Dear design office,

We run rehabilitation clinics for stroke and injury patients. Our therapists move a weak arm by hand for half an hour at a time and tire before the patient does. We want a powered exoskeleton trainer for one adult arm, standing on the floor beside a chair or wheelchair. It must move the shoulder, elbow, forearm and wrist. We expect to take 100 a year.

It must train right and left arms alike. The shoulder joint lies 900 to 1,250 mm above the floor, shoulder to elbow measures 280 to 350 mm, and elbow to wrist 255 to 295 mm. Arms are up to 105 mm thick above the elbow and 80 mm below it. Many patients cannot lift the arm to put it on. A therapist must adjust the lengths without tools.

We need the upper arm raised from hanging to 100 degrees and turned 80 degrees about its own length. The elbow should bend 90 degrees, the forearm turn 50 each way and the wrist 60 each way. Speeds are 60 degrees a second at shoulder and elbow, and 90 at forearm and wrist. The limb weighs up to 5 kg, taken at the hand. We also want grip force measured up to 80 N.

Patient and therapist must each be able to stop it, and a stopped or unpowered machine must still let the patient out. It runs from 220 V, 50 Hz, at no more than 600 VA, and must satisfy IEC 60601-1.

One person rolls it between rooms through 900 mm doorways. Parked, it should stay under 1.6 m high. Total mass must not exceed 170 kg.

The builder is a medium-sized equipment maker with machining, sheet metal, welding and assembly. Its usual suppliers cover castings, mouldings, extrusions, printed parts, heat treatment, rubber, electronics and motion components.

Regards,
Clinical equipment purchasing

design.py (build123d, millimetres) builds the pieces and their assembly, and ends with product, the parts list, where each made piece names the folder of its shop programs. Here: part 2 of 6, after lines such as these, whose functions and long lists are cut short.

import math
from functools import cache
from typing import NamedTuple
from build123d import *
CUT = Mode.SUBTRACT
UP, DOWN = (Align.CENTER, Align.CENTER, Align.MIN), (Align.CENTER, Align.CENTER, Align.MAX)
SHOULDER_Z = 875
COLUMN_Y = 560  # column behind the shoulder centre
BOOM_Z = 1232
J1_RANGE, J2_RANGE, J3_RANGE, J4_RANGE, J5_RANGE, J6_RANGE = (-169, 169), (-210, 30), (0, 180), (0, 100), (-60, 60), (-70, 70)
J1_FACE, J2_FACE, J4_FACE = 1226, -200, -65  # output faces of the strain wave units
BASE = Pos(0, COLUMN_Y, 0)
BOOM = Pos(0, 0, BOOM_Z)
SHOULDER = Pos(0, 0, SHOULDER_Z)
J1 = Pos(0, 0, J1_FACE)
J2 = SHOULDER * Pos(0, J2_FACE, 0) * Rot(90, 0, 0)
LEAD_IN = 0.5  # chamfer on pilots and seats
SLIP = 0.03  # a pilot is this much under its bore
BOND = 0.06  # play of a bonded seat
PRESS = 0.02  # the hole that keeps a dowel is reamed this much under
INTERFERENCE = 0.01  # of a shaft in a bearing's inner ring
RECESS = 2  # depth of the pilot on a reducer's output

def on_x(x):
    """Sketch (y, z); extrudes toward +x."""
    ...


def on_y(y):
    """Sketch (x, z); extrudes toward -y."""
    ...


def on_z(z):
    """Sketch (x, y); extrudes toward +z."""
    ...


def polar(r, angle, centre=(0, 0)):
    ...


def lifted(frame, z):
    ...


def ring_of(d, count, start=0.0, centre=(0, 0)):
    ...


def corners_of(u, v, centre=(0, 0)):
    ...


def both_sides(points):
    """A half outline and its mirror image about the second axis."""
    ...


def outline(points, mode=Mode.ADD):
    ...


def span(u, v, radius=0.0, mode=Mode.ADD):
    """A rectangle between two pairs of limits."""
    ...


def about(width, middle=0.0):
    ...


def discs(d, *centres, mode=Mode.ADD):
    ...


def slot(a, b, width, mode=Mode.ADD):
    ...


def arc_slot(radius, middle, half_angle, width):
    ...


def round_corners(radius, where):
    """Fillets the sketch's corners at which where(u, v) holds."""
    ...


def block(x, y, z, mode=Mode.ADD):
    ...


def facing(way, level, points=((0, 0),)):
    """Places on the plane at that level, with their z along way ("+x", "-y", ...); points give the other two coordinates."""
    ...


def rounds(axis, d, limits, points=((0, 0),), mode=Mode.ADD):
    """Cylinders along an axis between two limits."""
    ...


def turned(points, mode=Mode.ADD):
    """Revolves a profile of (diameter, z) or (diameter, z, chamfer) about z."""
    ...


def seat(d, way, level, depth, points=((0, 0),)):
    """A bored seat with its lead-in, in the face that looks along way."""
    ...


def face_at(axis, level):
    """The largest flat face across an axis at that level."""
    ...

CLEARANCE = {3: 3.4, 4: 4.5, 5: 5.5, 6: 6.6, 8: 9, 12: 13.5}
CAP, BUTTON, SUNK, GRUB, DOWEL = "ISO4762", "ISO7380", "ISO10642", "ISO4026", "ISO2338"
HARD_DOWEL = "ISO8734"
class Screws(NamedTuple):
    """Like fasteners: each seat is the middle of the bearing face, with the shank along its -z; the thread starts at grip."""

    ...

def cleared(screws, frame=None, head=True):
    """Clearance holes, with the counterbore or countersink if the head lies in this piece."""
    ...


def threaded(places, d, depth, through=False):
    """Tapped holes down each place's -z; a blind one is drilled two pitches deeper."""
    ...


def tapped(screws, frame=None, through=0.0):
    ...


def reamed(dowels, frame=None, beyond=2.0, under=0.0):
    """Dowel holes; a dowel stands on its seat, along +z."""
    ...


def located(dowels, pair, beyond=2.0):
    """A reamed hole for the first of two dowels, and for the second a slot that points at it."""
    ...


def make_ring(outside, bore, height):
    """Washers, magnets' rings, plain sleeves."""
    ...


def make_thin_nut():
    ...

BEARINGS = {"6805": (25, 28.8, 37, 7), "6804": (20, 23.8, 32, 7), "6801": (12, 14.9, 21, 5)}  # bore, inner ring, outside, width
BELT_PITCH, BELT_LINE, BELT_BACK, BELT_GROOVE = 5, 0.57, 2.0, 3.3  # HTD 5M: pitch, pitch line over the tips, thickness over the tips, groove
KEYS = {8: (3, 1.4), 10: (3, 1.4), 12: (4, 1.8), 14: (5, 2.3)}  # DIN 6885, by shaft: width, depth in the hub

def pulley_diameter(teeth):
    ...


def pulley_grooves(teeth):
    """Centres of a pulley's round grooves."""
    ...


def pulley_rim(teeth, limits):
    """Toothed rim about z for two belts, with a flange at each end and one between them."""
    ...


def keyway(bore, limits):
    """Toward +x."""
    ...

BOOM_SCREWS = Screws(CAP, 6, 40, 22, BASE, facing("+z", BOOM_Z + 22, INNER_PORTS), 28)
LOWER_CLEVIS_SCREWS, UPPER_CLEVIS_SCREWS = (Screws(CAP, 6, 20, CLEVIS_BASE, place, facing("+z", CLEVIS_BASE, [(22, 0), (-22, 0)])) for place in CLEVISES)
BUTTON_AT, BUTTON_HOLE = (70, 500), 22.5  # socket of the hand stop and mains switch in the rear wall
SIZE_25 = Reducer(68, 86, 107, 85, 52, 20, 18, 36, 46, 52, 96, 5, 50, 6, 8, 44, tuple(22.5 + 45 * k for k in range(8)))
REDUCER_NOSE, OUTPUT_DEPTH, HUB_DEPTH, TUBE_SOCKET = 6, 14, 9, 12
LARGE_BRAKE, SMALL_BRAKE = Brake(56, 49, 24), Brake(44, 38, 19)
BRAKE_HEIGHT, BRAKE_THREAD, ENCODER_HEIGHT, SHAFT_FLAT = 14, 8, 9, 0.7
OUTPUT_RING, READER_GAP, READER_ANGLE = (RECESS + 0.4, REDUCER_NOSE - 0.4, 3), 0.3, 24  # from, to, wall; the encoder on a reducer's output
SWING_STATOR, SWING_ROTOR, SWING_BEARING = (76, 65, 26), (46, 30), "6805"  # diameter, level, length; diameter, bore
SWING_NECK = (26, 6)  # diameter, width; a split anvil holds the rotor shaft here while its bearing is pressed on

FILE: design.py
SWING_NECK_AT = SIZE_25.hub_screws(J1).seats[0].position.Z
SWING_WALL = SWING_STATOR[1] + SWING_STATOR[2] + 2
SWING_BRAKE_AT = SWING_WALL + 11
SWING_ENCODER_AT = SWING_BRAKE_AT + BRAKE_HEIGHT
SWING_RING = (1, 6.5)  # the motor's encoder ring, over the brake
SWING_WELL, SWING_LEAD_HOLE, SWING_OUTLET = 78, (0, 32.5), (146, 20)  # room round the brake; the cap's cable hole: level, diameter
ADAPTER_D, ADAPTER_TOP, ADAPTER_BORE, SWING_D, SWING_TOP, SWING_CAP = 110, 64, 82, 130, 119, (100, 160)

SWING_FLANGE_SCREWS = Screws(CAP, 5, 35, 22, J1, facing("+z", SIZE_25.seat + 22, SIZE_25.bolts()), 6)
SWING_HOUSING_SCREWS = Screws(CAP, 5, 35, 25, J1, facing("+z", ADAPTER_TOP + 25, ring_of(SIZE_25.circle, 4, 45)), SWING_TOP - ADAPTER_TOP - 25)
SWING_BRAKE_SCREWS = Screws(CAP, 3, 30, BRAKE_HEIGHT + ENCODER_HEIGHT, J1, facing("+z", SWING_ENCODER_AT + ENCODER_HEIGHT, LARGE_BRAKE.holes(30)))
SWING_CAP_SCREWS = Screws(CAP, 4, 40, 32, J1, facing("+z", SWING_TOP + 32, ring_of(89, 3, 30)), SWING_CAP[1] - SWING_TOP - 32)
SWING_RING_GRUB = Screws(GRUB, 3, 4, 0, J1, facing("+x", LARGE_BRAKE.shaft / 2 - SHAFT_FLAT + 4, [(0, SWING_ENCODER_AT + 4)]))


@cache
def make_reducer_case(r):
    """Circular spline with the outer ring of the crossed roller bearing."""
    with BuildPart() as case:
        body, pilot, out = r.body - SLIP, r.pilot - SLIP, r.output + 0.1
        turned([(out, REDUCER_NOSE), (body, REDUCER_NOSE, LEAD_IN), (body, r.seat), (r.flange - SLIP, r.seat), (r.flange - SLIP, r.back), (pilot, r.back), (pilot, r.end, LEAD_IN), (r.hub + 0.1, r.end), (r.hub + 0.1, r.seat - 3.95),
                (out, r.seat - 3.95), (out, 20.05), (out + 8, 20.05), (out + 8, 11.95), (out, 11.95)])
        rounds("z", CLEARANCE[r.screw], (r.seat, r.back), r.bolts(), CUT)
    return case.part


@cache
def make_reducer_output(r):
    """Flexspline with the bearing's inner ring."""
    with BuildPart() as flange:
        d, tube = r.output - SLIP, r.tube + BOND
        turned([(tube, 0), (d, 0, LEAD_IN), (d, 12), (d + 8, 12), (d + 8, 20), (d, 20), (d, r.seat - 4), (r.bore + 10.1, r.seat - 4), (r.bore + 10.1, TUBE_SOCKET + 8), (tube, TUBE_SOCKET + 8)])
        threaded([s * Pos(0, 0, -1) for s in r.output_screws(J1, 1, 1).seats], r.output_screw, OUTPUT_DEPTH, True)
    return flange.part


@cache
def make_reducer_input(r):
    """Wave generator on its hollow shaft."""
    with BuildPart() as shaft:
        face = r.end + 1
        turned([(r.bore, TUBE_SOCKET + 8.05), (r.bore + 10, TUBE_SOCKET + 8.05), (r.bore + 10, r.seat - 3.9), (r.hub, r.seat - 3.9), (r.hub, face), (r.bore + 8, face), (r.bore + 8, face - 4), (r.bore, face - 4)])
        threaded(facing("+z", face, ring_of(r.hub_circle, 4, 45)), 3, HUB_DEPTH, True)
    return shaft.part


@cache
def make_output_ring(r):
    """The joint's own angle is read here, beside the output bearing."""
    low, high, wall = OUTPUT_RING
    with BuildPart() as ring:
        turned([(r.output, low), (r.output + 2 * wall, low), (r.output + 2 * wall, high), (r.output, high)])
    return ring.part


@cache
def make_output_reader(r):
    """On the reducer's nose, toward +y."""
    with BuildPart() as reader:
        with BuildSketch(on_z(REDUCER_NOSE)):
            Circle(r.body / 2 - 0.6)
            Circle(r.output / 2 + OUTPUT_RING[2] + READER_GAP, mode=CUT)
            outline([(0, 0), polar(r.body, 90 - READER_ANGLE / 2), polar(r.body, 90 + READER_ANGLE / 2)], Mode.INTERSECT)
        extrude(amount=OUTPUT_RING[0] - REDUCER_NOSE)
    return reader.part


def shaft_end(b, mode=Mode.ADD, play=0.0):
    """The flatted end of a shaft that a brake holds."""
    with BuildSketch() as end:
        Circle((b.shaft + play) / 2)
        span((b.shaft / 2 - SHAFT_FLAT + play / 2, b.shaft), about(b.shaft), mode=CUT)
    add(end.sketch, mode=mode)


def shaft_flat(b, limits):
    block((b.shaft / 2 - SHAFT_FLAT, b.shaft), about(b.shaft), limits, CUT)


def make_stator(d, length, rotor, turns=3):
    """With the end turns of its winding below."""
    with BuildPart() as stator:
        gap = rotor + 1
        turned([(gap + 2, 0), (d - 4, 0, 1), (d - 4, turns), (d - BOND, turns), (d - BOND, length), (gap, length), (gap, turns), (gap + 2, turns)])
    return stator.part


def make_brake_body(b, start, hung=False):
    hub = b.shaft + 7
    with BuildPart() as brake:
        turned([(hub + 1, 0), (b.d, 0), (b.d, BRAKE_HEIGHT), (hub + 1, BRAKE_HEIGHT), (hub + 1, 6.1), (hub + 8, 6.1), (hub + 8, 3.9), (hub + 1, 3.9)])
        if hung:
            rounds("z", 3, (0, BRAKE_THREAD), b.holes(-start), CUT)
        else:
            rounds("z", CLEARANCE[3], (0, BRAKE_HEIGHT), b.holes(start), CUT)
    return brake.part


def make_brake_disc(b):
    with BuildPart() as disc:
        rounds("z", b.shaft + 7, (1, BRAKE_HEIGHT - 2))
        rounds("z", b.shaft + (14 if b is LARGE_BRAKE else 13), (4, 6))
        with BuildSketch():
            shaft_end(b, play=BOND)
        extrude(amount=BRAKE_HEIGHT, mode=CUT)
    return disc.part


def cable_tube(r, length):
    """Turns with the output, and keeps the harness off the fast shaft."""
    return make_ring(r.tube, r.tube - 2, length)


def make_j1_cable_tube():
    return cable_tube(SIZE_25, SWING_ENCODER_AT + ENCODER_HEIGHT)


def turned_j1_rotor_shaft():
    r, face, journal, end = SIZE_25, SIZE_25.end + 1, BEARINGS[SWING_BEARING][0], LARGE_BRAKE.shaft
    rotor_at, bearing_at, top = SWING_STATOR[1] + 2, SWING_WALL + 1, SWING_ENCODER_AT + SWING_RING[1]
    neck, anvil_at = SWING_NECK[0], SWING_NECK_AT + SWING_NECK[1]
    with BuildPart() as shaft:
        seat_d, barrel, spigot = SWING_ROTOR[1] - BOND, SWING_ROTOR[1] + 2, r.bore + 8 - SLIP
        turned([(r.bore, face - 3, 0.3), (spigot, face - 3, LEAD_IN), (spigot, face), (r.hub, face, 0.3), (r.hub, SWING_NECK_AT, 0.3),
                (neck, SWING_NECK_AT), (neck, anvil_at), (barrel, anvil_at), (barrel, rotor_at), (seat_d, rotor_at), (seat_d, bearing_at - 2),
                (journal + 3, bearing_at - 2), (journal + 3, bearing_at), (journal + INTERFERENCE, bearing_at), (journal + INTERFERENCE, bearing_at + 8.5), (end, bearing_at + 9), (end, top, 0.3), (r.bore, top, 0.3)])
    return shaft.part


def make_j1_rotor_shaft():
    with BuildPart() as shaft:
        add(turned_j1_rotor_shaft())
        shaft_flat(LARGE_BRAKE, (SWING_BRAKE_AT + 0.5, SWING_ENCODER_AT + SWING_RING[1]))
        cleared(SIZE_25.hub_screws(J1))
    return shaft.part


def make_j1_encoder():
    room, tube, web = LARGE_BRAKE.shaft + 11, SIZE_25.tube + 2, SWING_RING[1] + 0.5
    with BuildPart() as head:
        turned([(room, 0), (LARGE_BRAKE.d, 0), (LARGE_BRAKE.d, ENCODER_HEIGHT), (tube, ENCODER_HEIGHT), (tube, web), (room, web)])
        cleared(SWING_BRAKE_SCREWS, lifted(J1, SWING_ENCODER_AT))
    return head.part


def make_j1_motor_ring():
    with BuildPart() as ring:
        with BuildSketch(on_z(SWING_RING[0])):
            Circle(LARGE_BRAKE.shaft / 2 + 4.5)
            shaft_end(LARGE_BRAKE, CUT, SLIP)
        extrude(amount=SWING_RING[1] - SWING_RING[0])
        rounds("x", SWING_RING_GRUB.d, (0, LARGE_BRAKE.shaft), [(0, 4)], CUT)
    return ring.part


def turned_j1_cap():
    (d, top), spigot = SWING_CAP, SWING_WELL - SLIP
    with BuildPart() as cap:
        turned([(SWING_WELL - 4, SWING_TOP - 2), (spigot, SWING_TOP - 2, LEAD_IN), (spigot, SWING_TOP), (d, SWING_TOP, LEAD_IN), (d, top, 2), (0, top), (0, top - 3), (SWING_WELL - 4, top - 3)])
    return cap.part


def make_j1_cap():
    level, d = SWING_OUTLET
    with BuildPart() as cap:
        add(turned_j1_cap())
        cleared(SWING_CAP_SCREWS)
        rounds("y", d, (0, SWING_CAP[0]), [(0, level)], CUT)
    return cap.part


def turned_j1_adapter():
    r = SIZE_25
    with BuildPart() as adapter:
        turned([(r.flange + 0.4, r.seat + 0.3), (ADAPTER_D, r.seat + 0.3), (ADAPTER_D, ADAPTER_TOP, LEAD_IN), (ADAPTER_BORE, ADAPTER_TOP, LEAD_IN), (ADAPTER_BORE, r.end + 0.5), (r.pilot, r.end + 0.5), (r.pilot, r.back, LEAD_IN), (r.flange + 0.4, r.back)])
    return adapter.part


def make_j1_adapter():
    with BuildPart() as adapter:
        add(turned_j1_adapter())
        cleared(SWING_FLANGE_SCREWS)
        tapped(SWING_HOUSING_SCREWS)
    return adapter.part


def turned_j1_housing():
    """The bearing's outer ring slips into its seat, so that the housing lifts off."""
    spigot, stator, outside = ADAPTER_BORE - SLIP, SWING_STATOR[0], BEARINGS[SWING_BEARING][2]
    with BuildPart() as housing:
        turned([(stator, ADAPTER_TOP - 3, LEAD_IN), (spigot, ADAPTER_TOP - 3, LEAD_IN), (spigot, ADAPTER_TOP), (SWING_D, ADAPTER_TOP, 1.5), (SWING_D, SWING_TOP, 1.5), (SWING_WELL, SWING_TOP, LEAD_IN), (SWING_WELL, SWING_BRAKE_AT),
                (outside - 4, SWING_BRAKE_AT), (outside - 4, SWING_WALL + 8.5), (outside, SWING_WALL + 8.5), (outside, SWING_WALL, LEAD_IN), (stator - 3, SWING_WALL), (stator - 3, SWING_WALL - 2), (stator, SWING_WALL - 2)])
    return housing.part


def make_j1_housing():
    with BuildPart() as housing:
        add(turned_j1_housing())
        cleared(SWING_HOUSING_SCREWS)
        tapped(SWING_BRAKE_SCREWS, through=SWING_BRAKE_AT - SWING_WALL)
        tapped(SWING_CAP_SCREWS)
        rounds("z", 8, (SWING_WALL, SWING_BRAKE_AT), [SWING_LEAD_HOLE], CUT)
    return housing.part


DRIVE, DRIVE_EARS = (26, 36, 18), 22  # each joint's servo drive sits beside its motor, on metal that cools it


def drive_screws(place):
    return Screws(CAP, 3, 6, 2, place, facing("+z", 2, [(0, DRIVE_EARS), (0, -DRIVE_EARS)]))


@cache
def make_servo_drive():
    with BuildPart() as drive:
        with BuildSketch():
            span(about(DRIVE[0]), about(DRIVE[1]), 2)
        extrude(amount=DRIVE[2])
        with BuildSketch():
            slot((0, -DRIVE_EARS), (0, DRIVE_EARS), 8)
        extrude(amount=2)
        cleared(drive_screws(BASE))
    return drive.part


# ================================================================ boom (frame BOOM)
BOOM_WIDTH, BOOM_NOSE, BOOM_NOSE_THICK = 110, 115, 30
BOOM_THICK, BOOM_END, BOOM_STEP = 50, COLUMN_Y + 62, 40
CHANNEL, CHANNEL_FLOOR, CHANNEL_SLOT = (about(70), (80, COLUMN_Y - 22)), 14, (COLUMN_Y - 76, COLUMN_Y - 38)  # cable channel
SWING_STOP, STOP_PIN = 50, 8
LID_THICK, LID_FROM = 2, 66
HOOD_HALF, HOOD_END, HOOD_TOP, PRINT_WALL = 22, 150, 153, 2.5
READER_WAY = (58, 90)  # groove under the boom for the lead of J1's output encoder
STOP_BUTTON = BOOM * Pos(0, 185, BOOM_THICK + LID_THICK)  # behind J1, in reach from both sides
SWING_DRIVE = BOOM * Pos(0, 260, CHANNEL_FLOOR) * Rot(0, 0, 90)
LID_SCREWS = Screws(BUTTON, 4, 10, LID_THICK, BOOM, facing("+z", BOOM_THICK + LID_THICK, [(x, y) for x in (-44, 44) for y in (290, 470, COLUMN_Y + 20)]))
HOOD_SCREWS = Screws(BUTTON, 4, 12, LID_THICK + 3, BOOM, facing("+z", BOOM_THICK + LID_THICK + 3, [(x, 105) for x in (-44, 44)]))


def make_boom():
    with BuildPart() as boom:
        with BuildSketch():
            span(about(BOOM_WIDTH), (0, BOOM_END))
            round_corners(8, lambda x, y: y > 1)
            Circle(BOOM_NOSE / 2)
            round_corners(30, lambda x, y: 1 < y < BOOM_STEP)
        extrude(amount=BOOM_THICK)
        with BuildSketch(on_z(BOOM_NOSE_THICK)):
            span(about(2 * BOOM_NOSE), (-BOOM_NOSE, BOOM_STEP))
            Circle(ADAPTER_D / 2 + 2)
        extrude(amount=BOOM_THICK, mode=CUT)
        seat(SIZE_25.body, "+z", BOOM_NOSE_THICK, BOOM_NOSE_THICK)
        with BuildSketch(on_z(CHANNEL_FLOOR)):
            span(*CHANNEL, 10)
        extrude(amount=BOOM_THICK, mode=CUT)
        with BuildSketch():
            slot((0, CHANNEL_SLOT[0]), (0, CHANNEL_SLOT[1]), 24)
        extrude(amount=BOOM_THICK, mode=CUT)
        with BuildSketch():  # the ends of this groove stop J1
            arc_slot(SWING_STOP, -90, J1_RANGE[1] + 1, STOP_PIN + 1)
        extrude(amount=5, mode=CUT)
        with BuildSketch():
            slot((0, READER_WAY[0]), (0, READER_WAY[1]), 6)
        extrude(amount=4, mode=CUT)
        with BuildSketch():
            slot((0, READER_WAY[1] - 6), (0, READER_WAY[1] + 2), 9)
        extrude(amount=BOOM_THICK, mode=CUT)
        cleared(BOOM_SCREWS, BOOM)
        for screws in (SWING_FLANGE_SCREWS, UPPER_CLEVIS_SCREWS, LID_SCREWS, HOOD_SCREWS, drive_screws(SWING_DRIVE)):
            tapped(screws, BOOM)
    return boom.part


def make_boom_lid():
    with BuildPart() as lid:
        with BuildSketch(on_z(BOOM_THICK)):
            span(about(BOOM_WIDTH), (LID_FROM, BOOM_END), 8)
            span(about(2 * HOOD_HALF - 8), (CHANNEL[1][0], HOOD_END - 14), 6, CUT)
            discs(BUTTON_HOLE, (0, STOP_BUTTON.position.Y), mode=CUT)
        extrude(amount=LID_THICK)
        cleared(LID_SCREWS)
        cleared(HOOD_SCREWS)
    return lid.part


def make_stop_button():
    """With a short contact block."""
    with BuildPart() as button:
        turned([(0, -18), (19, -18), (19, -12), (22, -12), (22, 0), (40, 0), (40, 2, 0.5), (30, 2), (30, 8, 1), (18, 8), (18, 14), (40, 14, 1), (40, 30, 4), (0, 30)])
    return button.part


def make_cable_hood():
    """Leads the harness from the boom up to the cap of J1."""
    floor, shift = BOOM_THICK + LID_THICK, J1_FACE - BOOM_Z
    with BuildPart() as hood:
        for wall, mode in ((0, Mode.ADD), (PRINT_WALL, CUT)):
            with BuildPart(mode=mode):
                with BuildSketch(on_x(0)):
                    outline([(30 - wall, floor - wall), (HOOD_END - wall, floor - wall), (HOOD_END - 22 - wall, HOOD_TOP - wall, 50 - wall), (30 - wall, HOOD_TOP - wall)])
                extrude(amount=HOOD_HALF - wall, both=True)
                fillet([e for e in edges() if abs(e.center().X) > 1 and e.center().Y > 40 and e.center().Z > floor + 1], 8 - wall)
        with BuildSketch(on_z(floor)):
            slot((-44, 105), (44, 105), 14)
            span(about(2 * HOOD_HALF - 2), (0, HOOD_END), mode=CUT)
        extrude(amount=3)
        rounds("z", SWING_D + 2, (0, SWING_TOP + shift + 1), mode=CUT)
        rounds("z", SWING_CAP[0] + 2, (0, HOOD_TOP + 1), mode=CUT)
        cleared(HOOD_SCREWS)
    return hood.part


# ================================================================ shoulder link (frame SHOULDER)
LINK_HALF, HUB_RADIUS, LINK_TOP = 50, 53.5, 353
ARM_BOTTOM, ARM_ROOF = 303, 341
UPRIGHT_Y, UPRIGHT_WALL, UPRIGHT_LIP = (-316, J2_FACE - SIZE_25.back), 12, 10
BELT_ROOM, BELT_ROOM_TOP, WIRING_ROOM, WIRING_FLOOR = 38, 168, 30, 160
COVER_CENTRE, COVER_THICK, HUB_CAP = 147, 8, (92, 7)
GREEN_BUTTON, KNOB, ROCKER, ROCKER_SIZE = 254, 122, 60, (36, 20)
BUTTON_WALL = 9
FLEX_MOTOR_Z, FLEX_TEETH, FLEX_BELT, FLEX_BELT_WIDTH = 124.6, (36, 24), (-281, -261), 9  # two belts 400-5M-9 side by side; each can carry the load alone
SERVO_FLANGE, SERVO_PILOT, SERVO_CIRCLE, SERVO_LENGTH, SERVO_SHAFT, TENSION = 60, 50, 70, 140, 14, 2  # 60 mm servo face
FLEX_BRAKE_AT, BRAKE_PLATE = 97, (96, 4)  # J2 is braked on the reducer's side of the belt
FLEX_READER_HOLE = (0, 57.5)
UPPER_HALF, PAD_SIZE, PAD_THICK = 47.5, (15, 26), 4
FLEX_STOP_ANGLE, FLEX_STOP_TOP, FLEX_STOP_END, FLEX_STOP_REACH = J2_RANGE[1] + 1, 86, -186, 70
FLOOR_THICK, LASER_THREAD = 3, 12

COVER_FRONT = UPRIGHT_Y[0] - COVER_THICK
FLEX_MOTOR = SHOULDER * facing("-y", UPRIGHT_Y[1], [(0, FLEX_MOTOR_Z)])[0]
FLEX_DRIVE = SHOULDER * Pos(0, UPRIGHT_Y[0] + 16, 212) * Rot(-90, 0, 0) * Rot(0, 0, 90)
SWING_OUTPUT_SCREWS = SIZE_25.output_screws(J1, 20, J1_FACE - SHOULDER_Z - ARM_ROOF)
SWING_PIN = Screws(HARD_DOWEL, STOP_PIN, 20, 0, SHOULDER, facing("+z", ARM_ROOF, [(0, -SWING_STOP)]))
CORNER_SCREWS = Screws(CAP, 8, 55, 40, SHOULDER, facing("+z", ARM_BOTTOM + 40, corners_of(40, 17, (0, -275))), 10)
CORNER_DOWELS = Screws(DOWEL, 6, 16, 0, SHOULDER, facing("+z", ARM_BOTTOM - 8, [(40, -275), (-40, -275)]))
FLOOR_SCREWS = Screws(BUTTON, 4, 10, FLOOR_THICK, SHOULDER, facing("-z", ARM_BOTTOM - FLOOR_THICK, [(x, y) for x in (-45, 45) for y in (0, -110, -215)]))
FLEX_FLANGE_SCREWS = Screws(CAP, 5, 20, SIZE_25.back - SIZE_25.seat, J2, facing("-z", SIZE_25.seat, SIZE_25.bolts()))
FLEX_MOTOR_SCREWS = Screws(BUTTON, 5, 20, UPRIGHT_WALL - 3, FLEX_MOTOR, facing("+z", UPRIGHT_WALL - 3, ring_of(SERVO_CIRCLE, 4, 45)), 3)
FLEX_STOP_SCREWS = Screws(CAP, 6, 25, UPRIGHT_WALL, SHOULDER, facing("-y", UPRIGHT_Y[1] - UPRIGHT_WALL, [(11, 77), (-11, 77), (0, 68)]))
FLEX_PADS = [SHOULDER * Rot(0, -s * FLEX_STOP_ANGLE, 0) * Pos(s * (FLEX_STOP_REACH - 1 - PAD_SIZE[1] / 2), FLEX_STOP_END - 0.5 - PAD_SIZE[0] / 2, UPPER_HALF) * Rot(0, 0, 90) for s in (1, -1)]
FLEX_PULLEY_SCREWS = SIZE_25.hub_screws(J2, 30, 23, 6)
FLEX_BRAKE_SCREWS = LARGE_BRAKE.hanging_screws(CAP, 10, J2, FLEX_BRAKE_AT, BRAKE_PLATE[1], 30)
BRAKE_PLATE_SCREWS = Screws(CAP, 4, 12, BRAKE_PLATE[1], J2, facing("+z", FLEX_BRAKE_AT + BRAKE_PLATE[1], [polar(43, a) for a in (0, 180, 270)]))
COVER_SCREWS = Screws(BUTTON, 4, 12, COVER_THICK - 3, SHOULDER, facing("-y", COVER_FRONT + 3, [(0, 180), *((x, z) for x in (-44, 44) for z in (130, 47))]), 3)
HUB_CAP_SCREWS = Screws(CAP, 3, 10, COVER_THICK - 1, SHOULDER, facing("+y", UPRIGHT_Y[0] - 1, ring_of(56, 3, 30)), 1)
MOTOR_HOOD_SCREWS = Screws(BUTTON, 4, 10, 3, SHOULDER, facing("+y", UPRIGHT_Y[1] + 3, [(x, z) for x in (-44, 44) for z in (105, 270)]))


def make_shoulder_arm():
    end = UPRIGHT_Y[0] + UPRIGHT_LIP + 0.2
    with BuildPart() as arm:
        with BuildSketch(on_z(ARM_BOTTOM)):
            span(about(2 * LINK_HALF), (end, 0))
            Circle(LINK_HALF)
        extrude(amount=LINK_TOP - ARM_BOTTOM)
        with BuildSketch(on_z(ARM_BOTTOM)):
            outline(both_sides([(WIRING_ROOM, end + 8, 10), (WIRING_ROOM, -240, 20), (40, -222, 20), (40, 0)]))
            Circle(40)
        extrude(amount=ARM_ROOF - ARM_BOTTOM, mode=CUT)
        seat(SIZE_25.output, "+z", LINK_TOP, RECESS)
        rounds("z", 30, (ARM_ROOF, LINK_TOP), mode=CUT)
        cleared(SWING_OUTPUT_SCREWS, SHOULDER)
        cleared(CORNER_SCREWS)
        located(CORNER_DOWELS, (0, 1))
        reamed(SWING_PIN, under=PRESS)
        tapped(FLOOR_SCREWS)
    return arm.part


def make_arm_floor():
    with BuildPart() as floor:
        with BuildSketch(on_z(ARM_BOTTOM)):
            span(about(2 * LINK_HALF), (UPRIGHT_Y[1] + 0.5, 0))
            Circle(LINK_HALF)
            Circle(LASER_THREAD / 2, mode=CUT)
        extrude(amount=-FLOOR_THICK)
        cleared(FLOOR_SCREWS)
    return floor.part


def make_laser():
    """Shines down J1 onto the patient's shoulder."""
    with BuildPart() as laser:
        turned([(0, 7), (LASER_THREAD, 7), (LASER_THREAD, 0), (16, 0), (16, -12, 1), (5, -12), (5, -11), (0, -11)])
    return laser.part


def make_upright():
    front, back = UPRIGHT_Y
    wall = back - UPRIGHT_WALL
    with BuildPart() as upright:
        with BuildSketch(on_y(back)):
            span(about(2 * LINK_HALF), (0, LINK_TOP))
            round_corners(4, lambda x, z: z > 1)
            Circle(HUB_RADIUS)
            round_corners(30, lambda x, z: 1 < z < HUB_RADIUS)
        extrude(amount=back - front)
        block(about(3 * LINK_HALF), (front + UPRIGHT_LIP, back), (ARM_BOTTOM, LINK_TOP), CUT)
        with BuildSketch(on_y(wall)):
            span(about(2 * BELT_ROOM), (0, BELT_ROOM_TOP))
            round_corners(12, lambda x, z: z > 1)
            Circle(BELT_ROOM)
        extrude(amount=wall - front, mode=CUT)
        with BuildSketch(on_y(back)):
            span(about(2 * WIRING_ROOM), (WIRING_FLOOR, ARM_BOTTOM + 20), 10)
        extrude(amount=back - front - 16, mode=CUT)
        with BuildSketch(on_y(back)):  # the slots let the motor tension the belt
            Circle(32)
            slot((0, FLEX_MOTOR_Z - TENSION), (0, FLEX_MOTOR_Z + TENSION), SERVO_PILOT + 0.4)
            for x, z in ring_of(SERVO_CIRCLE, 4, 45, (0, FLEX_MOTOR_Z)):
                slot((x, z - TENSION), (x, z + TENSION), CLEARANCE[5])
        extrude(amount=UPRIGHT_WALL, mode=CUT)
        with BuildSketch(on_y(wall)):  # the motor's screw heads lie sunk, clear of the belts
            for x, z in ring_of(SERVO_CIRCLE, 4, 45, (0, FLEX_MOTOR_Z)):
                slot((x, z - TENSION), (x, z + TENSION), 11)
        extrude(amount=-FLEX_MOTOR_SCREWS.sink, mode=CUT)
        seat(SIZE_25.pilot, "+y", back, SIZE_25.end - SIZE_25.back + 0.5)
        rounds("y", BRAKE_PLATE[0], (front, J2_FACE - FLEX_BRAKE_AT), mode=CUT)
        rounds("y", 6, (wall, back), [FLEX_READER_HOLE], CUT)
        rounds("y", BUTTON_HOLE, (front, wall), [(0, GREEN_BUTTON)], CUT)
        rounds("y", 40, (front + BUTTON_WALL, wall), [(0, GREEN_BUTTON)], CUT)  # room for the button's nut
        cleared(FLEX_STOP_SCREWS)
        threaded([p * Pos(0, 0, -FLEX_FLANGE_SCREWS.grip) for p in FLEX_FLANGE_SCREWS.seen_from(SHOULDER)], FLEX_FLANGE_SCREWS.d, UPRIGHT_WALL + 2)
        for screws in (CORNER_SCREWS, COVER_SCREWS, MOTOR_HOOD_SCREWS, BRAKE_PLATE_SCREWS, drive_screws(FLEX_DRIVE)):
            tapped(screws, SHOULDER)
        reamed(CORNER_DOWELS, under=PRESS)
    return upright.part


def make_j2_stop():
    """The upper arm link meets one of its two padded faces, a degree past each end of its range."""
    face = UPPER_HALF + PAD_THICK
    corner = polar(FLEX_STOP_REACH, FLEX_STOP_ANGLE, polar(face, 90 + FLEX_STOP_ANGLE))
    with BuildPart() as stop:
        with BuildSketch(on_y(FLEX_STOP_END)):
            outline(both_sides([(0, face / math.cos(math.radians(FLEX_STOP_ANGLE)), 8), corner, (corner[0], FLEX_STOP_TOP, 2)]))
        extrude(amount=FLEX_STOP_END - UPRIGHT_Y[1])
        tapped(FLEX_STOP_SCREWS)
    return stop.part


@cache
def make_rubber_pad():
    with BuildPart() as pad:
        with BuildSketch():
            span(about(PAD_SIZE[0]), about(PAD_SIZE[1]), 3)
        extrude(amount=PAD_THICK)
    return pad.part


def make_servo_case():
    with BuildPart() as case:
        with BuildSketch():
            span(about(SERVO_FLANGE), about(SERVO_FLANGE), 5)
        extrude(amount=-12)
        with BuildSketch():
            Rectangle(SERVO_FLANGE, SERVO_FLANGE)
            chamfer(vertices(), 11)
        extrude(amount=-SERVO_LENGTH)
        rounds("z", SERVO_PILOT, (0, 3))
        block(about(22), (SERVO_FLANGE / 2, SERVO_FLANGE / 2 + 14), (-70, -40))  # socket
        rounds("z", SERVO_SHAFT + 0.1, (-40, 3), mode=CUT)
        rounds("z", 34.1, (-100.05, -19.95), mode=CUT)
        tapped(FLEX_MOTOR_SCREWS, through=12)
    return case.part


@cache
def make_motor_shaft(d, length, rotor, inside, journal=2):
    """With its key toward +x, which leaves a journal at the end."""
    width, depth = KEYS[d]
    with BuildPart() as shaft:
        rounds("z", rotor, inside)
        turned([(0, inside[1]), (d - SLIP, inside[1]), (d - SLIP, length, LEAD_IN), (0, length)])
        block((0, d / 2 + depth - 0.2), about(width - SLIP), (8, length - journal))
    return shaft.part


FLEX_RIM = (J2_FACE - FLEX_BELT[1] - 1.5, J2_FACE - FLEX_BELT[0] + 1.5)
MOTOR_RIM = (FLEX_RIM[0] - SIZE_25.back, FLEX_RIM[1] - SIZE_25.back)
FLEX_GRUB = Screws(GRUB, 5, 8, 0, FLEX_MOTOR, facing("+y", (SERVO_SHAFT - SLIP) / 2 + 8, [(0, sum(MOTOR_RIM) / 2)]))
HUB_RIM = (FLEX_RIM[0] + 0.5, FLEX_RIM[1] - 0.5)


def make_j2_cable_tube():
    return cable_tube(SIZE_25, FLEX_BRAKE_AT - 1)

def turned_hub_pulley(rim):
    r, face = SIZE_25, SIZE_25.end + 1
    with BuildPart() as blank:
        spigot, hub, end, top = r.bore + 8 - SLIP, r.hub - 1, LARGE_BRAKE.shaft, FLEX_BRAKE_AT - 1
        turned([(r.bore, face - 3, 0.3), (spigot, face - 3, LEAD_IN), (spigot, face), (hub, face, 0.3), (hub, HUB_RIM[0]), (rim, HUB_RIM[0]), (rim, HUB_RIM[1]),
                (end, HUB_RIM[1]), (end, top, LEAD_IN), (r.bore, top, 0.3)])
    return blank.part


def make_j2_hub_pulley():
    """Without flanges: the motor's pulley guides the belts."""
    with BuildPart() as pulley:
        add(turned_hub_pulley(pulley_diameter(FLEX_TEETH[0])))
        rounds("z", BELT_GROOVE, HUB_RIM, pulley_grooves(FLEX_TEETH[0]), CUT)
        shaft_flat(LARGE_BRAKE, (HUB_RIM[1] + 1, FLEX_BRAKE_AT))
        cleared(FLEX_PULLEY_SCREWS)
    return pulley.part


def make_j2_brake_plate():
    d, thick = BRAKE_PLATE
    with BuildPart() as plate:
        with BuildSketch(on_z(FLEX_BRAKE_AT)):
            Circle(d / 2 - 0.05)
            span(about(d), (LARGE_BRAKE.d / 2 + 2, d), mode=CUT)
            Circle(15, mode=CUT)
        extrude(amount=thick)
        cleared(FLEX_BRAKE_SCREWS)
        cleared(BRAKE_PLATE_SCREWS)
    return plate.part


def bored_pulley(teeth, rim, bore, grub):
    with BuildPart() as pulley:
        pulley_rim(teeth, rim)
        rounds("z", bore, rim, mode=CUT)
        if bore in KEYS:
            keyway(bore, rim)
        with Locations(grub.seats[0] * Pos(0, 0, -grub.length - 2)):
            Cylinder(grub.d / 2, teeth, align=UP, mode=CUT)
    return pulley.part


def make_belt_cover():
    with BuildPart() as cover:
        with BuildSketch(on_y(UPRIGHT_Y[0])):
            span(about(2 * LINK_HALF), (0, COVER_CENTRE))
            discs(2 * LINK_HALF, (0, COVER_CENTRE))
            Circle(HUB_RADIUS)
            round_corners(30, lambda x, z: 1 < z < HUB_RADIUS)
        extrude(amount=COVER_THICK)
        chamfer(face_at("y", COVER_FRONT).edges(), 1.5)
        with BuildSketch(on_y(UPRIGHT_Y[0])):
            discs(16.5, (0, KNOB))
            span(about(ROCKER_SIZE[0] - 4), about(ROCKER_SIZE[1] - 4, ROCKER), 2.5)
            Circle(20)
        extrude(amount=COVER_THICK, mode=CUT)
        cleared(COVER_SCREWS)
        cleared(HUB_CAP_SCREWS)
    return cover.part


def turned_hub_cap():
    d, thick = HUB_CAP
    with BuildPart() as cap:
        turned([(0, -2), (40 - SLIP, -2, LEAD_IN), (40 - SLIP, 0), (d, 0), (d, thick, 3), (0, thick)])
    return cap.part


def make_hub_cap():
    with BuildPart() as cap:
        add(turned_hub_cap())
        tapped(HUB_CAP_SCREWS, HUB_CAP_PLACE)
    return cap.part


HUB_CAP_PLACE = SHOULDER * facing("-y", COVER_FRONT)[0]


def make_green_button():
    with BuildPart() as button:
        turned([(0, -22), (19, -22), (19, -16), (22, -16), (22, 0), (32, 0), (32, 3, 1.5), (23, 3), (23, 2), (20, 2), (20, 5, 1), (0, 5)])
    return button.part


def make_release_knob():
    with BuildPart() as knob:
        turned([(0, -19), (14, -19), (14, -14), (16, -14), (16, 0), (20, 0), (20, 6), (26, 6, 1), (26, 16, 4), (0, 16)])
    return knob.part


def make_rocker():
    with BuildPart() as rocker:
        with BuildSketch():
            span(about(ROCKER_SIZE[0]), about(ROCKER_SIZE[1]), 2)
        extrude(amount=2)
        with BuildSketch():
            span(about(ROCKER_SIZE[0] - 4.2), about(ROCKER_SIZE[1] - 4.2), 2.5)
        extrude(amount=-18)
        with BuildSketch(on_y(0)):
            outline([(-14, 2), (14, 2), (14, 6), (0, 3.5), (-14, 3)])
            for s in (1, -1):  # barbs
                outline([(s * 15, -COVER_THICK - 0.05), (s * 16.5, -COVER_THICK - 0.05), (s * 15, -COVER_THICK - 6)])
        extrude(amount=5, both=True)
    return rocker.part


def make_motor_hood():
    """Covers the J2 servo and the wiring behind the upright."""
    back, low, high = UPRIGHT_Y[1], FLEX_MOTOR_Z - SERVO_FLANGE / 2 - 8, ARM_BOTTOM - FLOOR_THICK - 0.5
    end = back + SERVO_LENGTH + 6
    with BuildPart() as hood:
        for wall, mode in ((0, Mode.ADD), (PRINT_WALL, CUT)):
            with BuildPart(mode=mode):
                with BuildSketch(on_x(0)):
                    outline([(back - wall, low + wall), (end - wall, low + wall, 12 - wall), (end - wall, 172 - wall, 20 - wall), (back + 22 - wall, 222 - wall, 60 + wall), (back + 14 - wall, high - wall, 11 - wall), (back - wall, high - wall)])
                extrude(amount=37 - wall, both=True)
                fillet([e for e in edges() if abs(e.center().X) > 1 and e.center().Y > back + 0.5], 8 - wall)
        with BuildSketch(on_y(back + 3)):
            for s in MOTOR_HOOD_SCREWS.seats[2:]:
                slot((-s.position.X, s.position.Z), (s.position.X, s.position.Z), 11)
            span(about(72), (0, high), mode=CUT)
        extrude(amount=3)
        cleared(MOTOR_HOOD_SCREWS)
    return hood.part


# ================================================================ arc rails and their carriages
class Rail(NamedTuple):
    """An open ring about x, with a groove in each face and one in its rim; beside that, toothed belts lie on the rim, their smooth backs outward."""

    x: tuple
    inside: float
    rim: float
    track: float  # radius on which the side followers stand
    top: float  # the ring ends at this height
    hook: float  # its ends' inner edges are this far from the middle
    screw: float  # the screws of its stops this far
    anchor: float  # and the belts' ferrules this far
    belts: tuple  # their middles
    hard: float  # it is case-hardened up to this height; its ends stay soft for their threads
    nose: tuple  # of its stops: from, to, length
    heel: float = 0  # they reach this far over the carriage block, and land on it once the rubber has given

    @property
    def middle(self):
        return sum(self.x) / 2

    @property
    def cheeks(self):
        return (self.x[0] - RAIL_GAP, self.x[1] + RAIL_GAP)


FOLLOWER, FOLLOWER_HEAD, FOLLOWER_STUD = 12, 9.5, (6, 10)  # miniature cam follower CFS 6
ECCENTRIC = (8, 0.25)  # collar, throw
CROSS_NUT, CROSS_NUT_DEPTH, CROSS_NUT_HOLE = (10, 12), 10.5, 10.1  # a rim follower screws into it; it cannot turn in its hole
GROOVE, GROOVE_DEPTH, RAIL_GAP, CHEEK = 12.04, 9.5, 0.5, 6  # a stud passes a wall as thick as CHEEK
GRINDING_STOCK = 0.15  # on each wall of the rim's groove, whose followers have no eccentric and run on both
SIDE_GROOVE = 12.3  # each side follower runs on one wall only. No wheel reaches these: they are finished before the quench, and the eccentrics take up what it moves them
GUARD, GUARD_HOLE, GUARD_AHEAD = (11.4, 8.5), 4.5, 13.5  # fills the groove ahead of each outer follower
UPPER_RAIL = Rail((135, 177), 86, 109, 96, 63, 62, 73, 79, (142.5, 169.5), 45, (82, 88, 6), 10)
FORE_RAIL = Rail((81, 131), 70, 89.5, 79.5, 5, 69.8, 74.5, 83, (88.5,), -13, (85, 91, 3))
RAIL_END = 7  # the belts bend over this radius
ARC_BELT, ARC_BELT_THICK, ARC_BELT_BACK, BELT_GAP = 12, 1.9, 0.8, 1  # 12 AT3 with steel cords, stretched to 200 N; gap to the carriage's mouth
FERRULE, FERRULE_PLAY = (13, 12, 8), 0.3  # crimped on each end of a belt
PULLEY_TEETH, PULLEY_D, PULLEY_FLANGE, PULLEY_HUB, PULLEY_RIM, PULLEY_LENGTH = 27, 25.4, 29, 22, 15, 21  # AT3
BELT_ROLLER = (24, 8, 15)  # yoke roller NATR 8: outside, bore, width
STOP_THICK, STOP_WALL, STOP_LIP, TAKE_UP, TENSIONER_Z = 12, 7, 3, 3, 5.2
STOP_SLOT_DEPTH, HEEL_RISE, TENSIONER_WAY = 4, 1.5, 4.2


def rail_outline(rail, over=0.0, mode=Mode.ADD):
    with BuildSketch() as shape:
        Circle(rail.rim + over)
        span(about(3 * rail.rim), (rail.top + over, 2 * rail.rim), mode=CUT)
        round_corners(RAIL_END + over, lambda y, z: z > rail.top - 0.1)
    add(shape.sketch, mode=mode)


def rail_blank(rail, stock=0.0):
    """The ring with its grooves; stock is what the grinder will take off the walls of the rim's. The cutters leave R0.5 in the corners."""
    width = GROOVE - 2 * stock
    with BuildPart() as blank:
        with BuildSketch(on_x(rail.x[0])):
            rail_outline(rail)
            Circle(rail.inside, mode=CUT)
        extrude(amount=rail.x[1] - rail.x[0])
        for x, radii, length in ((rail.x[0], about(SIDE_GROOVE, rail.track), GROOVE_DEPTH), (rail.x[1] - GROOVE_DEPTH, about(SIDE_GROOVE, rail.track), GROOVE_DEPTH),
                                 (rail.middle - width / 2, (rail.rim - GROOVE_DEPTH, rail.rim + 1), width)):
            with BuildSketch(on_x(x)) as groove:
                Circle(radii[1])
                Circle(radii[0], mode=CUT)
            extrude(groove.sketch, amount=length, mode=CUT)
    return blank.part


@cache
def make_arc_belt(rail):
    """An open length, about x = 0. It is drawn on under the carriage, where it really leaves the rim, and without its teeth."""
    width, length, height = FERRULE
    with BuildPart() as belt:
        with BuildSketch(on_x(-ARC_BELT / 2)):
            rail_outline(rail, ARC_BELT_THICK)
            rail_outline(rail, 0, CUT)
            span(about(2 * rail.anchor - length), (0, rail.rim), mode=CUT)
        extrude(amount=ARC_BELT)
        with BuildSketch(on_z(rail.top)):
            for s in (1, -1):
                span(about(width), about(length, s * (rail.anchor - length / 2)), 2.5)
        extrude(amount=height)
    return belt.part


class Rollers(NamedTuple):
    """A carriage's followers, in pairs at these angles from its middle; the eccentric ones are turned against the grooves' other walls.
    Two belt rollers lift each belt off the rim, and lead it round the motor's pulley inside the carriage."""

    rail: Rail
    middle: float
    side: float
    rim: float
    eccentric: tuple
    belt: float
    pulley: float  # its distance from the limb's axis

    def on_cheek(self, k, angles, wall=0):
        """On the rear cheek or the front one; wall 1 is the side that the hanging arm loads, -1 the other."""
        radius = self.rail.track + wall * (2 * k - 1) * (SIDE_GROOVE - GROOVE) / 2
        return tuple(Plane((self.rail.cheeks[k], *polar(radius, self.middle + a)), x_dir=(0, *polar(1, self.middle + a)), z_dir=(1 - 2 * k, 0, 0)).location for a in angles)

    def on_block(self, ahead=0.0):
        angles = [(s, self.middle + s * self.rim) for s in (-1, 1)]
        return tuple(Plane((self.rail.middle, *polar(s * ahead, a + 90, polar(self.rail.rim + RAIL_GAP, a))), x_dir=(1, 0, 0), z_dir=(0, *polar(-1, a))).location for s, a in angles)

    def cheek_followers(self, k):
        return self.on_cheek(k, about(2 * self.side), 1)

    def cheek_eccentrics(self, k):
        return self.on_cheek(k, self.eccentric, -1)

    def cheek_guards(self, k):
        return self.on_cheek(k, about(2 * (self.side + math.degrees(GUARD_AHEAD / self.rail.track))))

    def followers(self):
        return (*self.cheek_followers(0), *self.cheek_followers(1))

    def eccentrics(self):
        return (*self.cheek_eccentrics(0), *self.cheek_eccentrics(1))

    def guards(self):
        return (*self.cheek_guards(0), *self.cheek_guards(1), *self.on_block(GUARD_AHEAD))

    def belt_rollers(self):
        return [polar(self.rail.rim + ARC_BELT_THICK + BELT_ROLLER[0] / 2 + 0.05, self.middle + s * self.belt) for s in (-1, 1)]

    def facets(self):
        """The room that a carriage block leaves for its rail; the rim followers stand on its two outer facets."""
        apothem = self.rail.rim + RAIL_GAP
        corner, end = (apothem / math.cos(math.radians(a)) for a in (self.rim / 2, 30))
        return [(0, 0), polar(end, self.middle - self.rim - 30), *((*polar(corner, self.middle + s * self.rim / 2), 20) for s in (-1, 1)), polar(end, self.middle + self.rim + 30)]


@cache
def make_belt_loop(rollers):
    """The stretch of an arc's belt that passes over the two rollers and round the pulley, about x = 0; its teeth are left off."""
    pulley, centres, edges, ends = polar(rollers.pulley, rollers.middle), rollers.belt_rollers(), [], []
    for over in (0.02, ARC_BELT_BACK - 0.02):
        a, b = BELT_ROLLER[0] / 2 + over, PULLEY_D / 2 + ARC_BELT_BACK - over
        lean = math.degrees(math.asin(math.dist(*centres) / 2 / math.dist(centres[0], pulley)) + math.acos((a + b) / math.dist(centres[0], pulley)))
        wraps = [[polar(a, rollers.middle + s * angle, c) for angle in (rollers.belt - 180, (rollers.belt - 180 - lean) / 2, -lean)] for s, c in zip((-1, 1), centres)]
        turn = [polar(b, rollers.middle + s * (180 - lean), pulley) for s in (-1, 0, 1)]
        edges += [*(Edge.make_three_point_arc(*arc) for arc in (*wraps, turn)), Edge.make_line(wraps[0][2], turn[0]), Edge.make_line(wraps[1][2], turn[2])]
        ends.append([wrap[0] for wrap in wraps])
    with BuildPart() as loop:
        with BuildSketch(on_x(-ARC_BELT / 2)):
            face = Face(Wire([*edges, *(Edge.make_line(*pair) for pair in zip(*ends))]))
            add(face if face.normal_at().Z > 0 else -face)
            Circle(rollers.rail.rim + ARC_BELT_THICK + 0.1, mode=CUT)
        extrude(amount=ARC_BELT)
    return loop.part


def belt_room(rollers):
    """What a carriage block leaves free for a belt, its rollers and its pulley."""
    with BuildSketch() as room:
        Circle(rollers.rail.rim + ARC_BELT_THICK + BELT_GAP)
        discs(BELT_ROLLER[0] + 3, *rollers.belt_rollers())
        slot(polar(rollers.rail.rim, rollers.middle), polar(rollers.pulley, rollers.middle), PULLEY_FLANGE + 5)
        offset(amount=1)  # out and in again, which blunts the cusps
        offset(amount=-1)
    return room.sketch


@cache
def make_belt_roller():
    d, bore, width = BELT_ROLLER
    with BuildPart() as roller:
        turned([(bore, 0), (19, 0), (19, 0.5), (d, 0.5, 0.3), (d, width - 0.5, 0.3), (19, width - 0.5), (19, width), (bore, width)])
    return roller.part


def pulley_grub(bore, frame, *places):
    return Screws(GRUB, 3, 5, 0, frame, tuple(place * facing("+y", (bore - SLIP) / 2 + 5, [(0, (PULLEY_RIM + PULLEY_LENGTH) / 2)])[0] for place in places))


@cache
def make_drive_pulley(bore):
    with BuildPart() as pulley:
        turned([(bore, 0, LEAD_IN), (PULLEY_FLANGE, 0), (PULLEY_FLANGE, 1), (PULLEY_D, 1), (PULLEY_D, PULLEY_RIM - 1), (PULLEY_FLANGE, PULLEY_RIM - 1), (PULLEY_FLANGE, PULLEY_RIM),
                (PULLEY_HUB, PULLEY_RIM), (PULLEY_HUB, PULLEY_LENGTH, LEAD_IN), (bore, PULLEY_LENGTH, LEAD_IN)])
        with BuildSketch(on_z(1)):
            with PolarLocations(PULLEY_D / 2, PULLEY_TEETH):
                Rectangle(2 * (ARC_BELT_THICK - ARC_BELT_BACK), 1.7)
        extrude(amount=PULLEY_RIM - 2, mode=CUT)
        keyway(bore, (0, PULLEY_LENGTH))
        rounds("y", 3, (0, PULLEY_HUB), [(0, (PULLEY_RIM + PULLEY_LENGTH) / 2)], CUT)
    return pulley.part


def stud_holes(places, d, depth=CHEEK):
    with Locations(*places):
        Cylinder(d / 2, depth, align=DOWN, mode=CUT)


def cheek_holes(rollers, k, thick=CHEEK):
    eccentrics = rollers.cheek_eccentrics(k)
    stud_holes(rollers.cheek_followers(k), FOLLOWER_STUD[0])
    stud_holes(rollers.cheek_guards(k), GUARD_HOLE, thick)
    stud_holes([p * Pos(0, ECCENTRIC[1], 0) for p in eccentrics], ECCENTRIC[0])
    if thick > CHEEK:  # the nuts are sunk
        stud_holes([lifted(p, -CHEEK) for p in (*rollers.cheek_followers(k), *(p * Pos(0, ECCENTRIC[1], 0) for p in eccentrics))], 15, thick - CHEEK)


def block_holes(rollers):
    """For the rim followers; each one's cross nut is pushed in from the front, to the floor of its hole."""
    rail, depth = rollers.rail, CROSS_NUT_DEPTH + (CROSS_NUT_HOLE - CROSS_NUT[0]) / 2
    rounds("x", CROSS_NUT_HOLE, (rail.middle - CROSS_NUT[1] / 2, rail.cheeks[1]), [tuple(lifted(p, -depth).position)[1:] for p in rollers.on_block()], CUT)
    stud_holes(rollers.on_block(), FOLLOWER_STUD[0], CROSS_NUT_DEPTH)
    stud_holes(rollers.on_block(GUARD_AHEAD), GUARD_HOLE, CHEEK + 1)


@cache
def make_follower(eccentric=False):
    (d, length), top = FOLLOWER_STUD, FOLLOWER_HEAD
    with BuildPart() as follower:
        turned([(0, -length), (d, -length, 0.5), (d, -CHEEK), (d - 0.02, -CHEEK), (d - 0.02, 0), (9.8, 0), (9.8, 1.2), (FOLLOWER, 1.2, 0.3), (FOLLOWER, top - 1.3, 0.3), (9.8, top - 1.3), (9.8, top), (0, top)])
        if eccentric:
            rounds("z", ECCENTRIC[0] - 0.02, (0.5 - CHEEK, 0), [(0, ECCENTRIC[1])])
        for z in (-length, top - 3):  # a socket at each end
            with BuildSketch(on_z(z)) as socket:
                RegularPolygon(1.5, 6, major_radius=False)
            extrude(socket.sketch, amount=3, mode=CUT)
    return follower.part


@cache
def make_cross_nut():
    d, length = CROSS_NUT
    with BuildPart() as nut:
        rounds("x", d, about(length))
        rounds("z", FOLLOWER_STUD[0], about(d), mode=CUT)
        block((length / 2 - 1.5, length / 2), about(1.2), about(d), CUT)
    return nut.part


def follower_nut(place):
    return lifted(place, -CHEEK) * Rot(180, 0, 0) * make_thin_nut()


@cache
def make_guard():
    (d, height), peg = GUARD, GUARD_HOLE + 0.2
    with BuildPart() as guard:
        turned([(0, -5.8), (peg, -5.8, 0.5), (peg, 0), (d, 0, 1), (d, height, 0.5), (0, height)])
    return guard.part


def stop_frames(rail, frame, sides):
    return [frame * Pos(rail.middle, 0, rail.top) * Rot(0, 0, 90 - 90 * s) for s in sides]


def stop_screws(rail, frame, sides):
    return Screws(CAP, 5, 16, STOP_THICK - 5, frame, tuple(place * Pos(0, rail.screw, STOP_THICK - 5) for place in stop_frames(rail, Location(), sides)), 5)


def tension_screws(rail, frame, sides):
    """Each pushes a ferrule inward."""
    seats = facing("+y", rail.anchor + TAKE_UP + STOP_WALL, [(x - rail.middle, TENSIONER_Z) for x in rail.belts])
    return Screws(GRUB, 4, TAKE_UP + STOP_WALL, 0, frame, tuple(place * s for place in stop_frames(rail, Location(), sides) for s in seats), rail.heel)


def arc_stop(rail):
    """Holds the belts' ends; y points away from the arm. Its lip hooks over the rail, and its nose lands on a rubber guard inside the rim's groove."""
    width, wall, hook, home = rail.x[1] - rail.x[0] - 2, rail.anchor + TAKE_UP + STOP_WALL, rail.hook - 0.1, stop_frames(rail, Location(), (1,))[0]
    front, belt_way = wall + rail.heel, (0, ARC_BELT_THICK + FERRULE_PLAY)
    with BuildPart() as stop:
        with BuildSketch():
            span(about(width), (hook - STOP_LIP, front), 2)
        extrude(amount=STOP_THICK)
        with BuildSketch():
            span(about(width - 6), (hook - STOP_LIP, hook))
        extrude(amount=-STOP_LIP)
        with BuildSketch():
            span(about(GUARD[0]), rail.nose[:2], 1)
        extrude(amount=-rail.nose[2])
        for x in (x - rail.middle for x in rail.belts):
            out = math.copysign(10, x)
            with BuildSketch():
                span(about(FERRULE[0] + 2 * FERRULE_PLAY + abs(out), x + out / 2), (rail.hook + 0.2, wall - STOP_WALL), 2.2)
            extrude(amount=FERRULE[2] + FERRULE_PLAY, mode=CUT)
            block(about(FERRULE[0] + 2 * FERRULE_PLAY + abs(out), x + out / 2), (rail.anchor, front), belt_way, CUT)
        if rail.heel:  # it lands between the belts, behind the slot
            block(about(width), (wall, front), (0, HEEL_RISE), CUT)
            block(about(width), (front - STOP_SLOT_DEPTH, front), belt_way, CUT)
            rounds("y", TENSIONER_WAY, (wall, front), [(x - rail.middle, TENSIONER_Z) for x in rail.belts], CUT)
        with BuildSketch(on_y(front)):
            slot((-6, STOP_THICK / 2), (6, STOP_THICK / 2), 5)
        extrude(amount=STOP_SLOT_DEPTH, mode=CUT)
        cleared(stop_screws(rail, Location(), (1,)), home)
        tapped(tension_screws(rail, Location(), (1,)), home, STOP_WALL)
    return stop.part


@cache
def make_arc_stop():
    return arc_stop(UPPER_RAIL)


def make_forearm_stop():
    return arc_stop(FORE_RAIL)


class Gearmotor(NamedTuple):
    d: float
    length: float
    pilot: float
    circle: float
    screw: float
    shaft: float
    shaft_length: float
    journal: float = 2

    def output(self):
        return make_motor_shaft(self.shaft, self.shaft_length, self.d / 2, (-30, -12), self.journal)


LARGE_MOTOR, SMALL_MOTOR, SHORT_MOTOR = Gearmotor(52, 120, 28, 42, 4, 12, 54, 7), Gearmotor(37, 112, 20, 28, 3, 8, 27), Gearmotor(45, 93, 22, 32, 3, 10, 20)
MOTOR_THREAD = 8


@cache
def make_gearmotor(g):
    with BuildPart() as case:
        d, step = g.d, -0.4 * g.length
        turned([(0, -g.length), (d, -g.length, 2), (d, step - 1), (d - 1, step - 0.5), (d, step), (d, 0), (g.pilot - SLIP, 0), (g.pilot - SLIP, 2, 0.3), (g.shaft + 0.1, 2), (g.shaft + 0.1, -11.95), (d / 2 + 0.1, -11.95), (d / 2 + 0.1, -30.05), (0, -30.05)])
        threaded(facing("+z", 0, ring_of(g.circle, 4, 45)), g.screw, MOTOR_THREAD, True)
    return case.part


class Cuff(NamedTuple):
    """An open U about x. Its strap is sewn round the near horn, where it lies sunk; it passes a slot in the far horn and folds back on itself."""

    x: tuple
    radius: float
    slot: float
    strap: tuple
    arch: tuple  # of the strap: height, corner radius

    @property
    def top(self):
        return self.slot + 8


CUFF_WALL, LINER, STRAP, STRAP_FOLD = 3.5, 3, 1.2, 3  # thicker liners fit thinner arms


def u_shape(radius, top, mode=Mode.ADD):
    with BuildSketch() as shape:
        Circle(radius)
        span(about(2 * radius), (0, 2 * radius))
        span(about(3 * radius), (top, 3 * radius), mode=CUT)
    add(shape.sketch, mode=mode)


def cuff_shell(cuff):
    with BuildSketch(on_x(cuff.x[0])) as shell:
        u_shape(cuff.radius + CUFF_WALL, cuff.top)
        u_shape(cuff.radius, cuff.top + 1, CUT)
        round_corners(1.5, lambda y, z: z > cuff.top - 0.1)
    extrude(shell.sketch, amount=cuff.x[1] - cuff.x[0])
    block((cuff.strap[0] - 0.5, cuff.strap[1] + 0.5), about(2 * (cuff.radius + CUFF_WALL + 0.1)), (cuff.slot - 1.3, cuff.slot + STRAP), CUT)
    block((cuff.strap[0] - 0.5, cuff.strap[1] + 0.5), about(2 * STRAP, -cuff.radius - CUFF_WALL), (cuff.slot, cuff.top), CUT)


def make_liner(cuff):
    with BuildPart() as liner:
        with BuildSketch(on_x(cuff.x[0])):
            u_shape(cuff.radius, cuff.slot - 2)
            u_shape(cuff.radius - LINER, cuff.slot, CUT)
        extrude(amount=cuff.x[1] - cuff.x[0])
    return liner.part


def make_strap(cuff):
    (height, corner), inside, skin = cuff.arch, cuff.radius - 0.5, cuff.radius + CUFF_WALL

    def half(side, horn, outside):
        return [(side * y, *more) for y, *more in ((inside - STRAP, height - STRAP, corner - STRAP), (inside - STRAP, cuff.slot), (outside, cuff.slot), (outside, cuff.top), (horn, cuff.top), (horn, cuff.slot + STRAP),
                                                   (inside, cuff.slot + STRAP), (inside, height, corner))]

    with BuildPart() as strap:
        with BuildSketch(on_x(cuff.strap[0])):
            outline([*half(1, skin, skin + STRAP_FOLD), *reversed(half(-1, skin - STRAP, skin))])
            for limits in ((inside - STRAP, skin + STRAP_FOLD), (-skin, STRAP - inside)):  # led back over each horn
                span(limits, (cuff.top, cuff.top + STRAP))
        extrude(amount=cuff.strap[1] - cuff.strap[0])
    return strap.part


# ================================================================ upper arm link and J3 (frame SHOULDER)
CARRIAGE_HALF, CHEEK_HALF = 61, 52
UPPER_Y, UPPER_FLOOR, UPPER_WALL, CARRIAGE_Y = (J2_FACE - RECESS, -153), -190, 6, -190
CARRIAGE_X = (UPPER_RAIL.cheeks[0] - CHEEK, UPPER_RAIL.cheeks[1] + CHEEK)
PAD = (94, 34)  # black pad on the link: where it begins, half its height
TWIST_ROLLERS = Rollers(UPPER_RAIL, 180, 21, 22, (-10, 10), 12.7, 126)
TWIST_Y, TWIST_BEARING = -TWIST_ROLLERS.pulley, "6801"  # the front cheek carries the end of the motor's shaft
TWIST_MOTOR = SHOULDER * facing("+x", CARRIAGE_X[0], [(TWIST_Y, 0)])[0]
TWIST_PULLEYS = [Pos(0, 0, x - s * PULLEY_RIM / 2 - CARRIAGE_X[0]) * Rot(90 - 90 * s, 0, 0) for x, s in zip(UPPER_RAIL.belts, (1, -1))]  # hub to hub
TWIST_DRIVE = SHOULDER * Pos(72, UPPER_FLOOR, -25) * Rot(-90, 0, 0) * Rot(0, 0, 90)

FLEX_OUTPUT_SCREWS = SIZE_25.output_screws(J2, 20, UPPER_FLOOR - J2_FACE)
CARRIAGE_SCREWS = Screws(CAP, 6, 45, 35, SHOULDER, facing("+x", CARRIAGE_X[0] + 35, corners_of(10, 29, (-172, 0))), UPPER_RAIL.cheeks[1] - CARRIAGE_X[0] - 35)
CHEEK_HOLES = [(-136, 44), (-136, -44), (-180, 44), (-180, -44)]
REAR_CHEEK_SCREWS, FRONT_CHEEK_SCREWS = (Screws(SUNK, 5, 16, CHEEK, SHOULDER, facing(way, x, holes)) for way, x, holes in (("-x", CARRIAGE_X[0], CHEEK_HOLES[:2]), ("+x", CARRIAGE_X[1], CHEEK_HOLES)))
CHEEK_DOWELS = Screws(DOWEL, 4, 12, 0, SHOULDER, tuple(p for way, x, y, z in (("-x", UPPER_RAIL.cheeks[0] + 6.5, -147, 33), ("+x", UPPER_RAIL.cheeks[1] - 6.5, -150, 44)) for p in facing(way, x, [(y, z), (y, -z)])))
TWIST_MOTOR_SCREWS = Screws(SUNK, 4, 12, CHEEK, TWIST_MOTOR, facing("+z", CHEEK, ring_of(LARGE_MOTOR.circle, 4, 45)))
TWIST_GRUBS = pulley_grub(LARGE_MOTOR.shaft, TWIST_MOTOR, *TWIST_PULLEYS)
TWIST_AXLES = Screws(DOWEL, BELT_ROLLER[1], 40, 0, SHOULDER, facing("+x", UPPER_RAIL.middle - 20, TWIST_ROLLERS.belt_rollers()))
LINK_COVER_SCREWS = Screws(BUTTON, 3, 8, PRINT_WALL, SHOULDER, facing("+y", UPPER_Y[1] + PRINT_WALL, [(x, s * (UPPER_HALF - UPPER_WALL / 2)) for x in (5, 95) for s in (1, -1)]))
FLAT_CABLE = (16, 2)
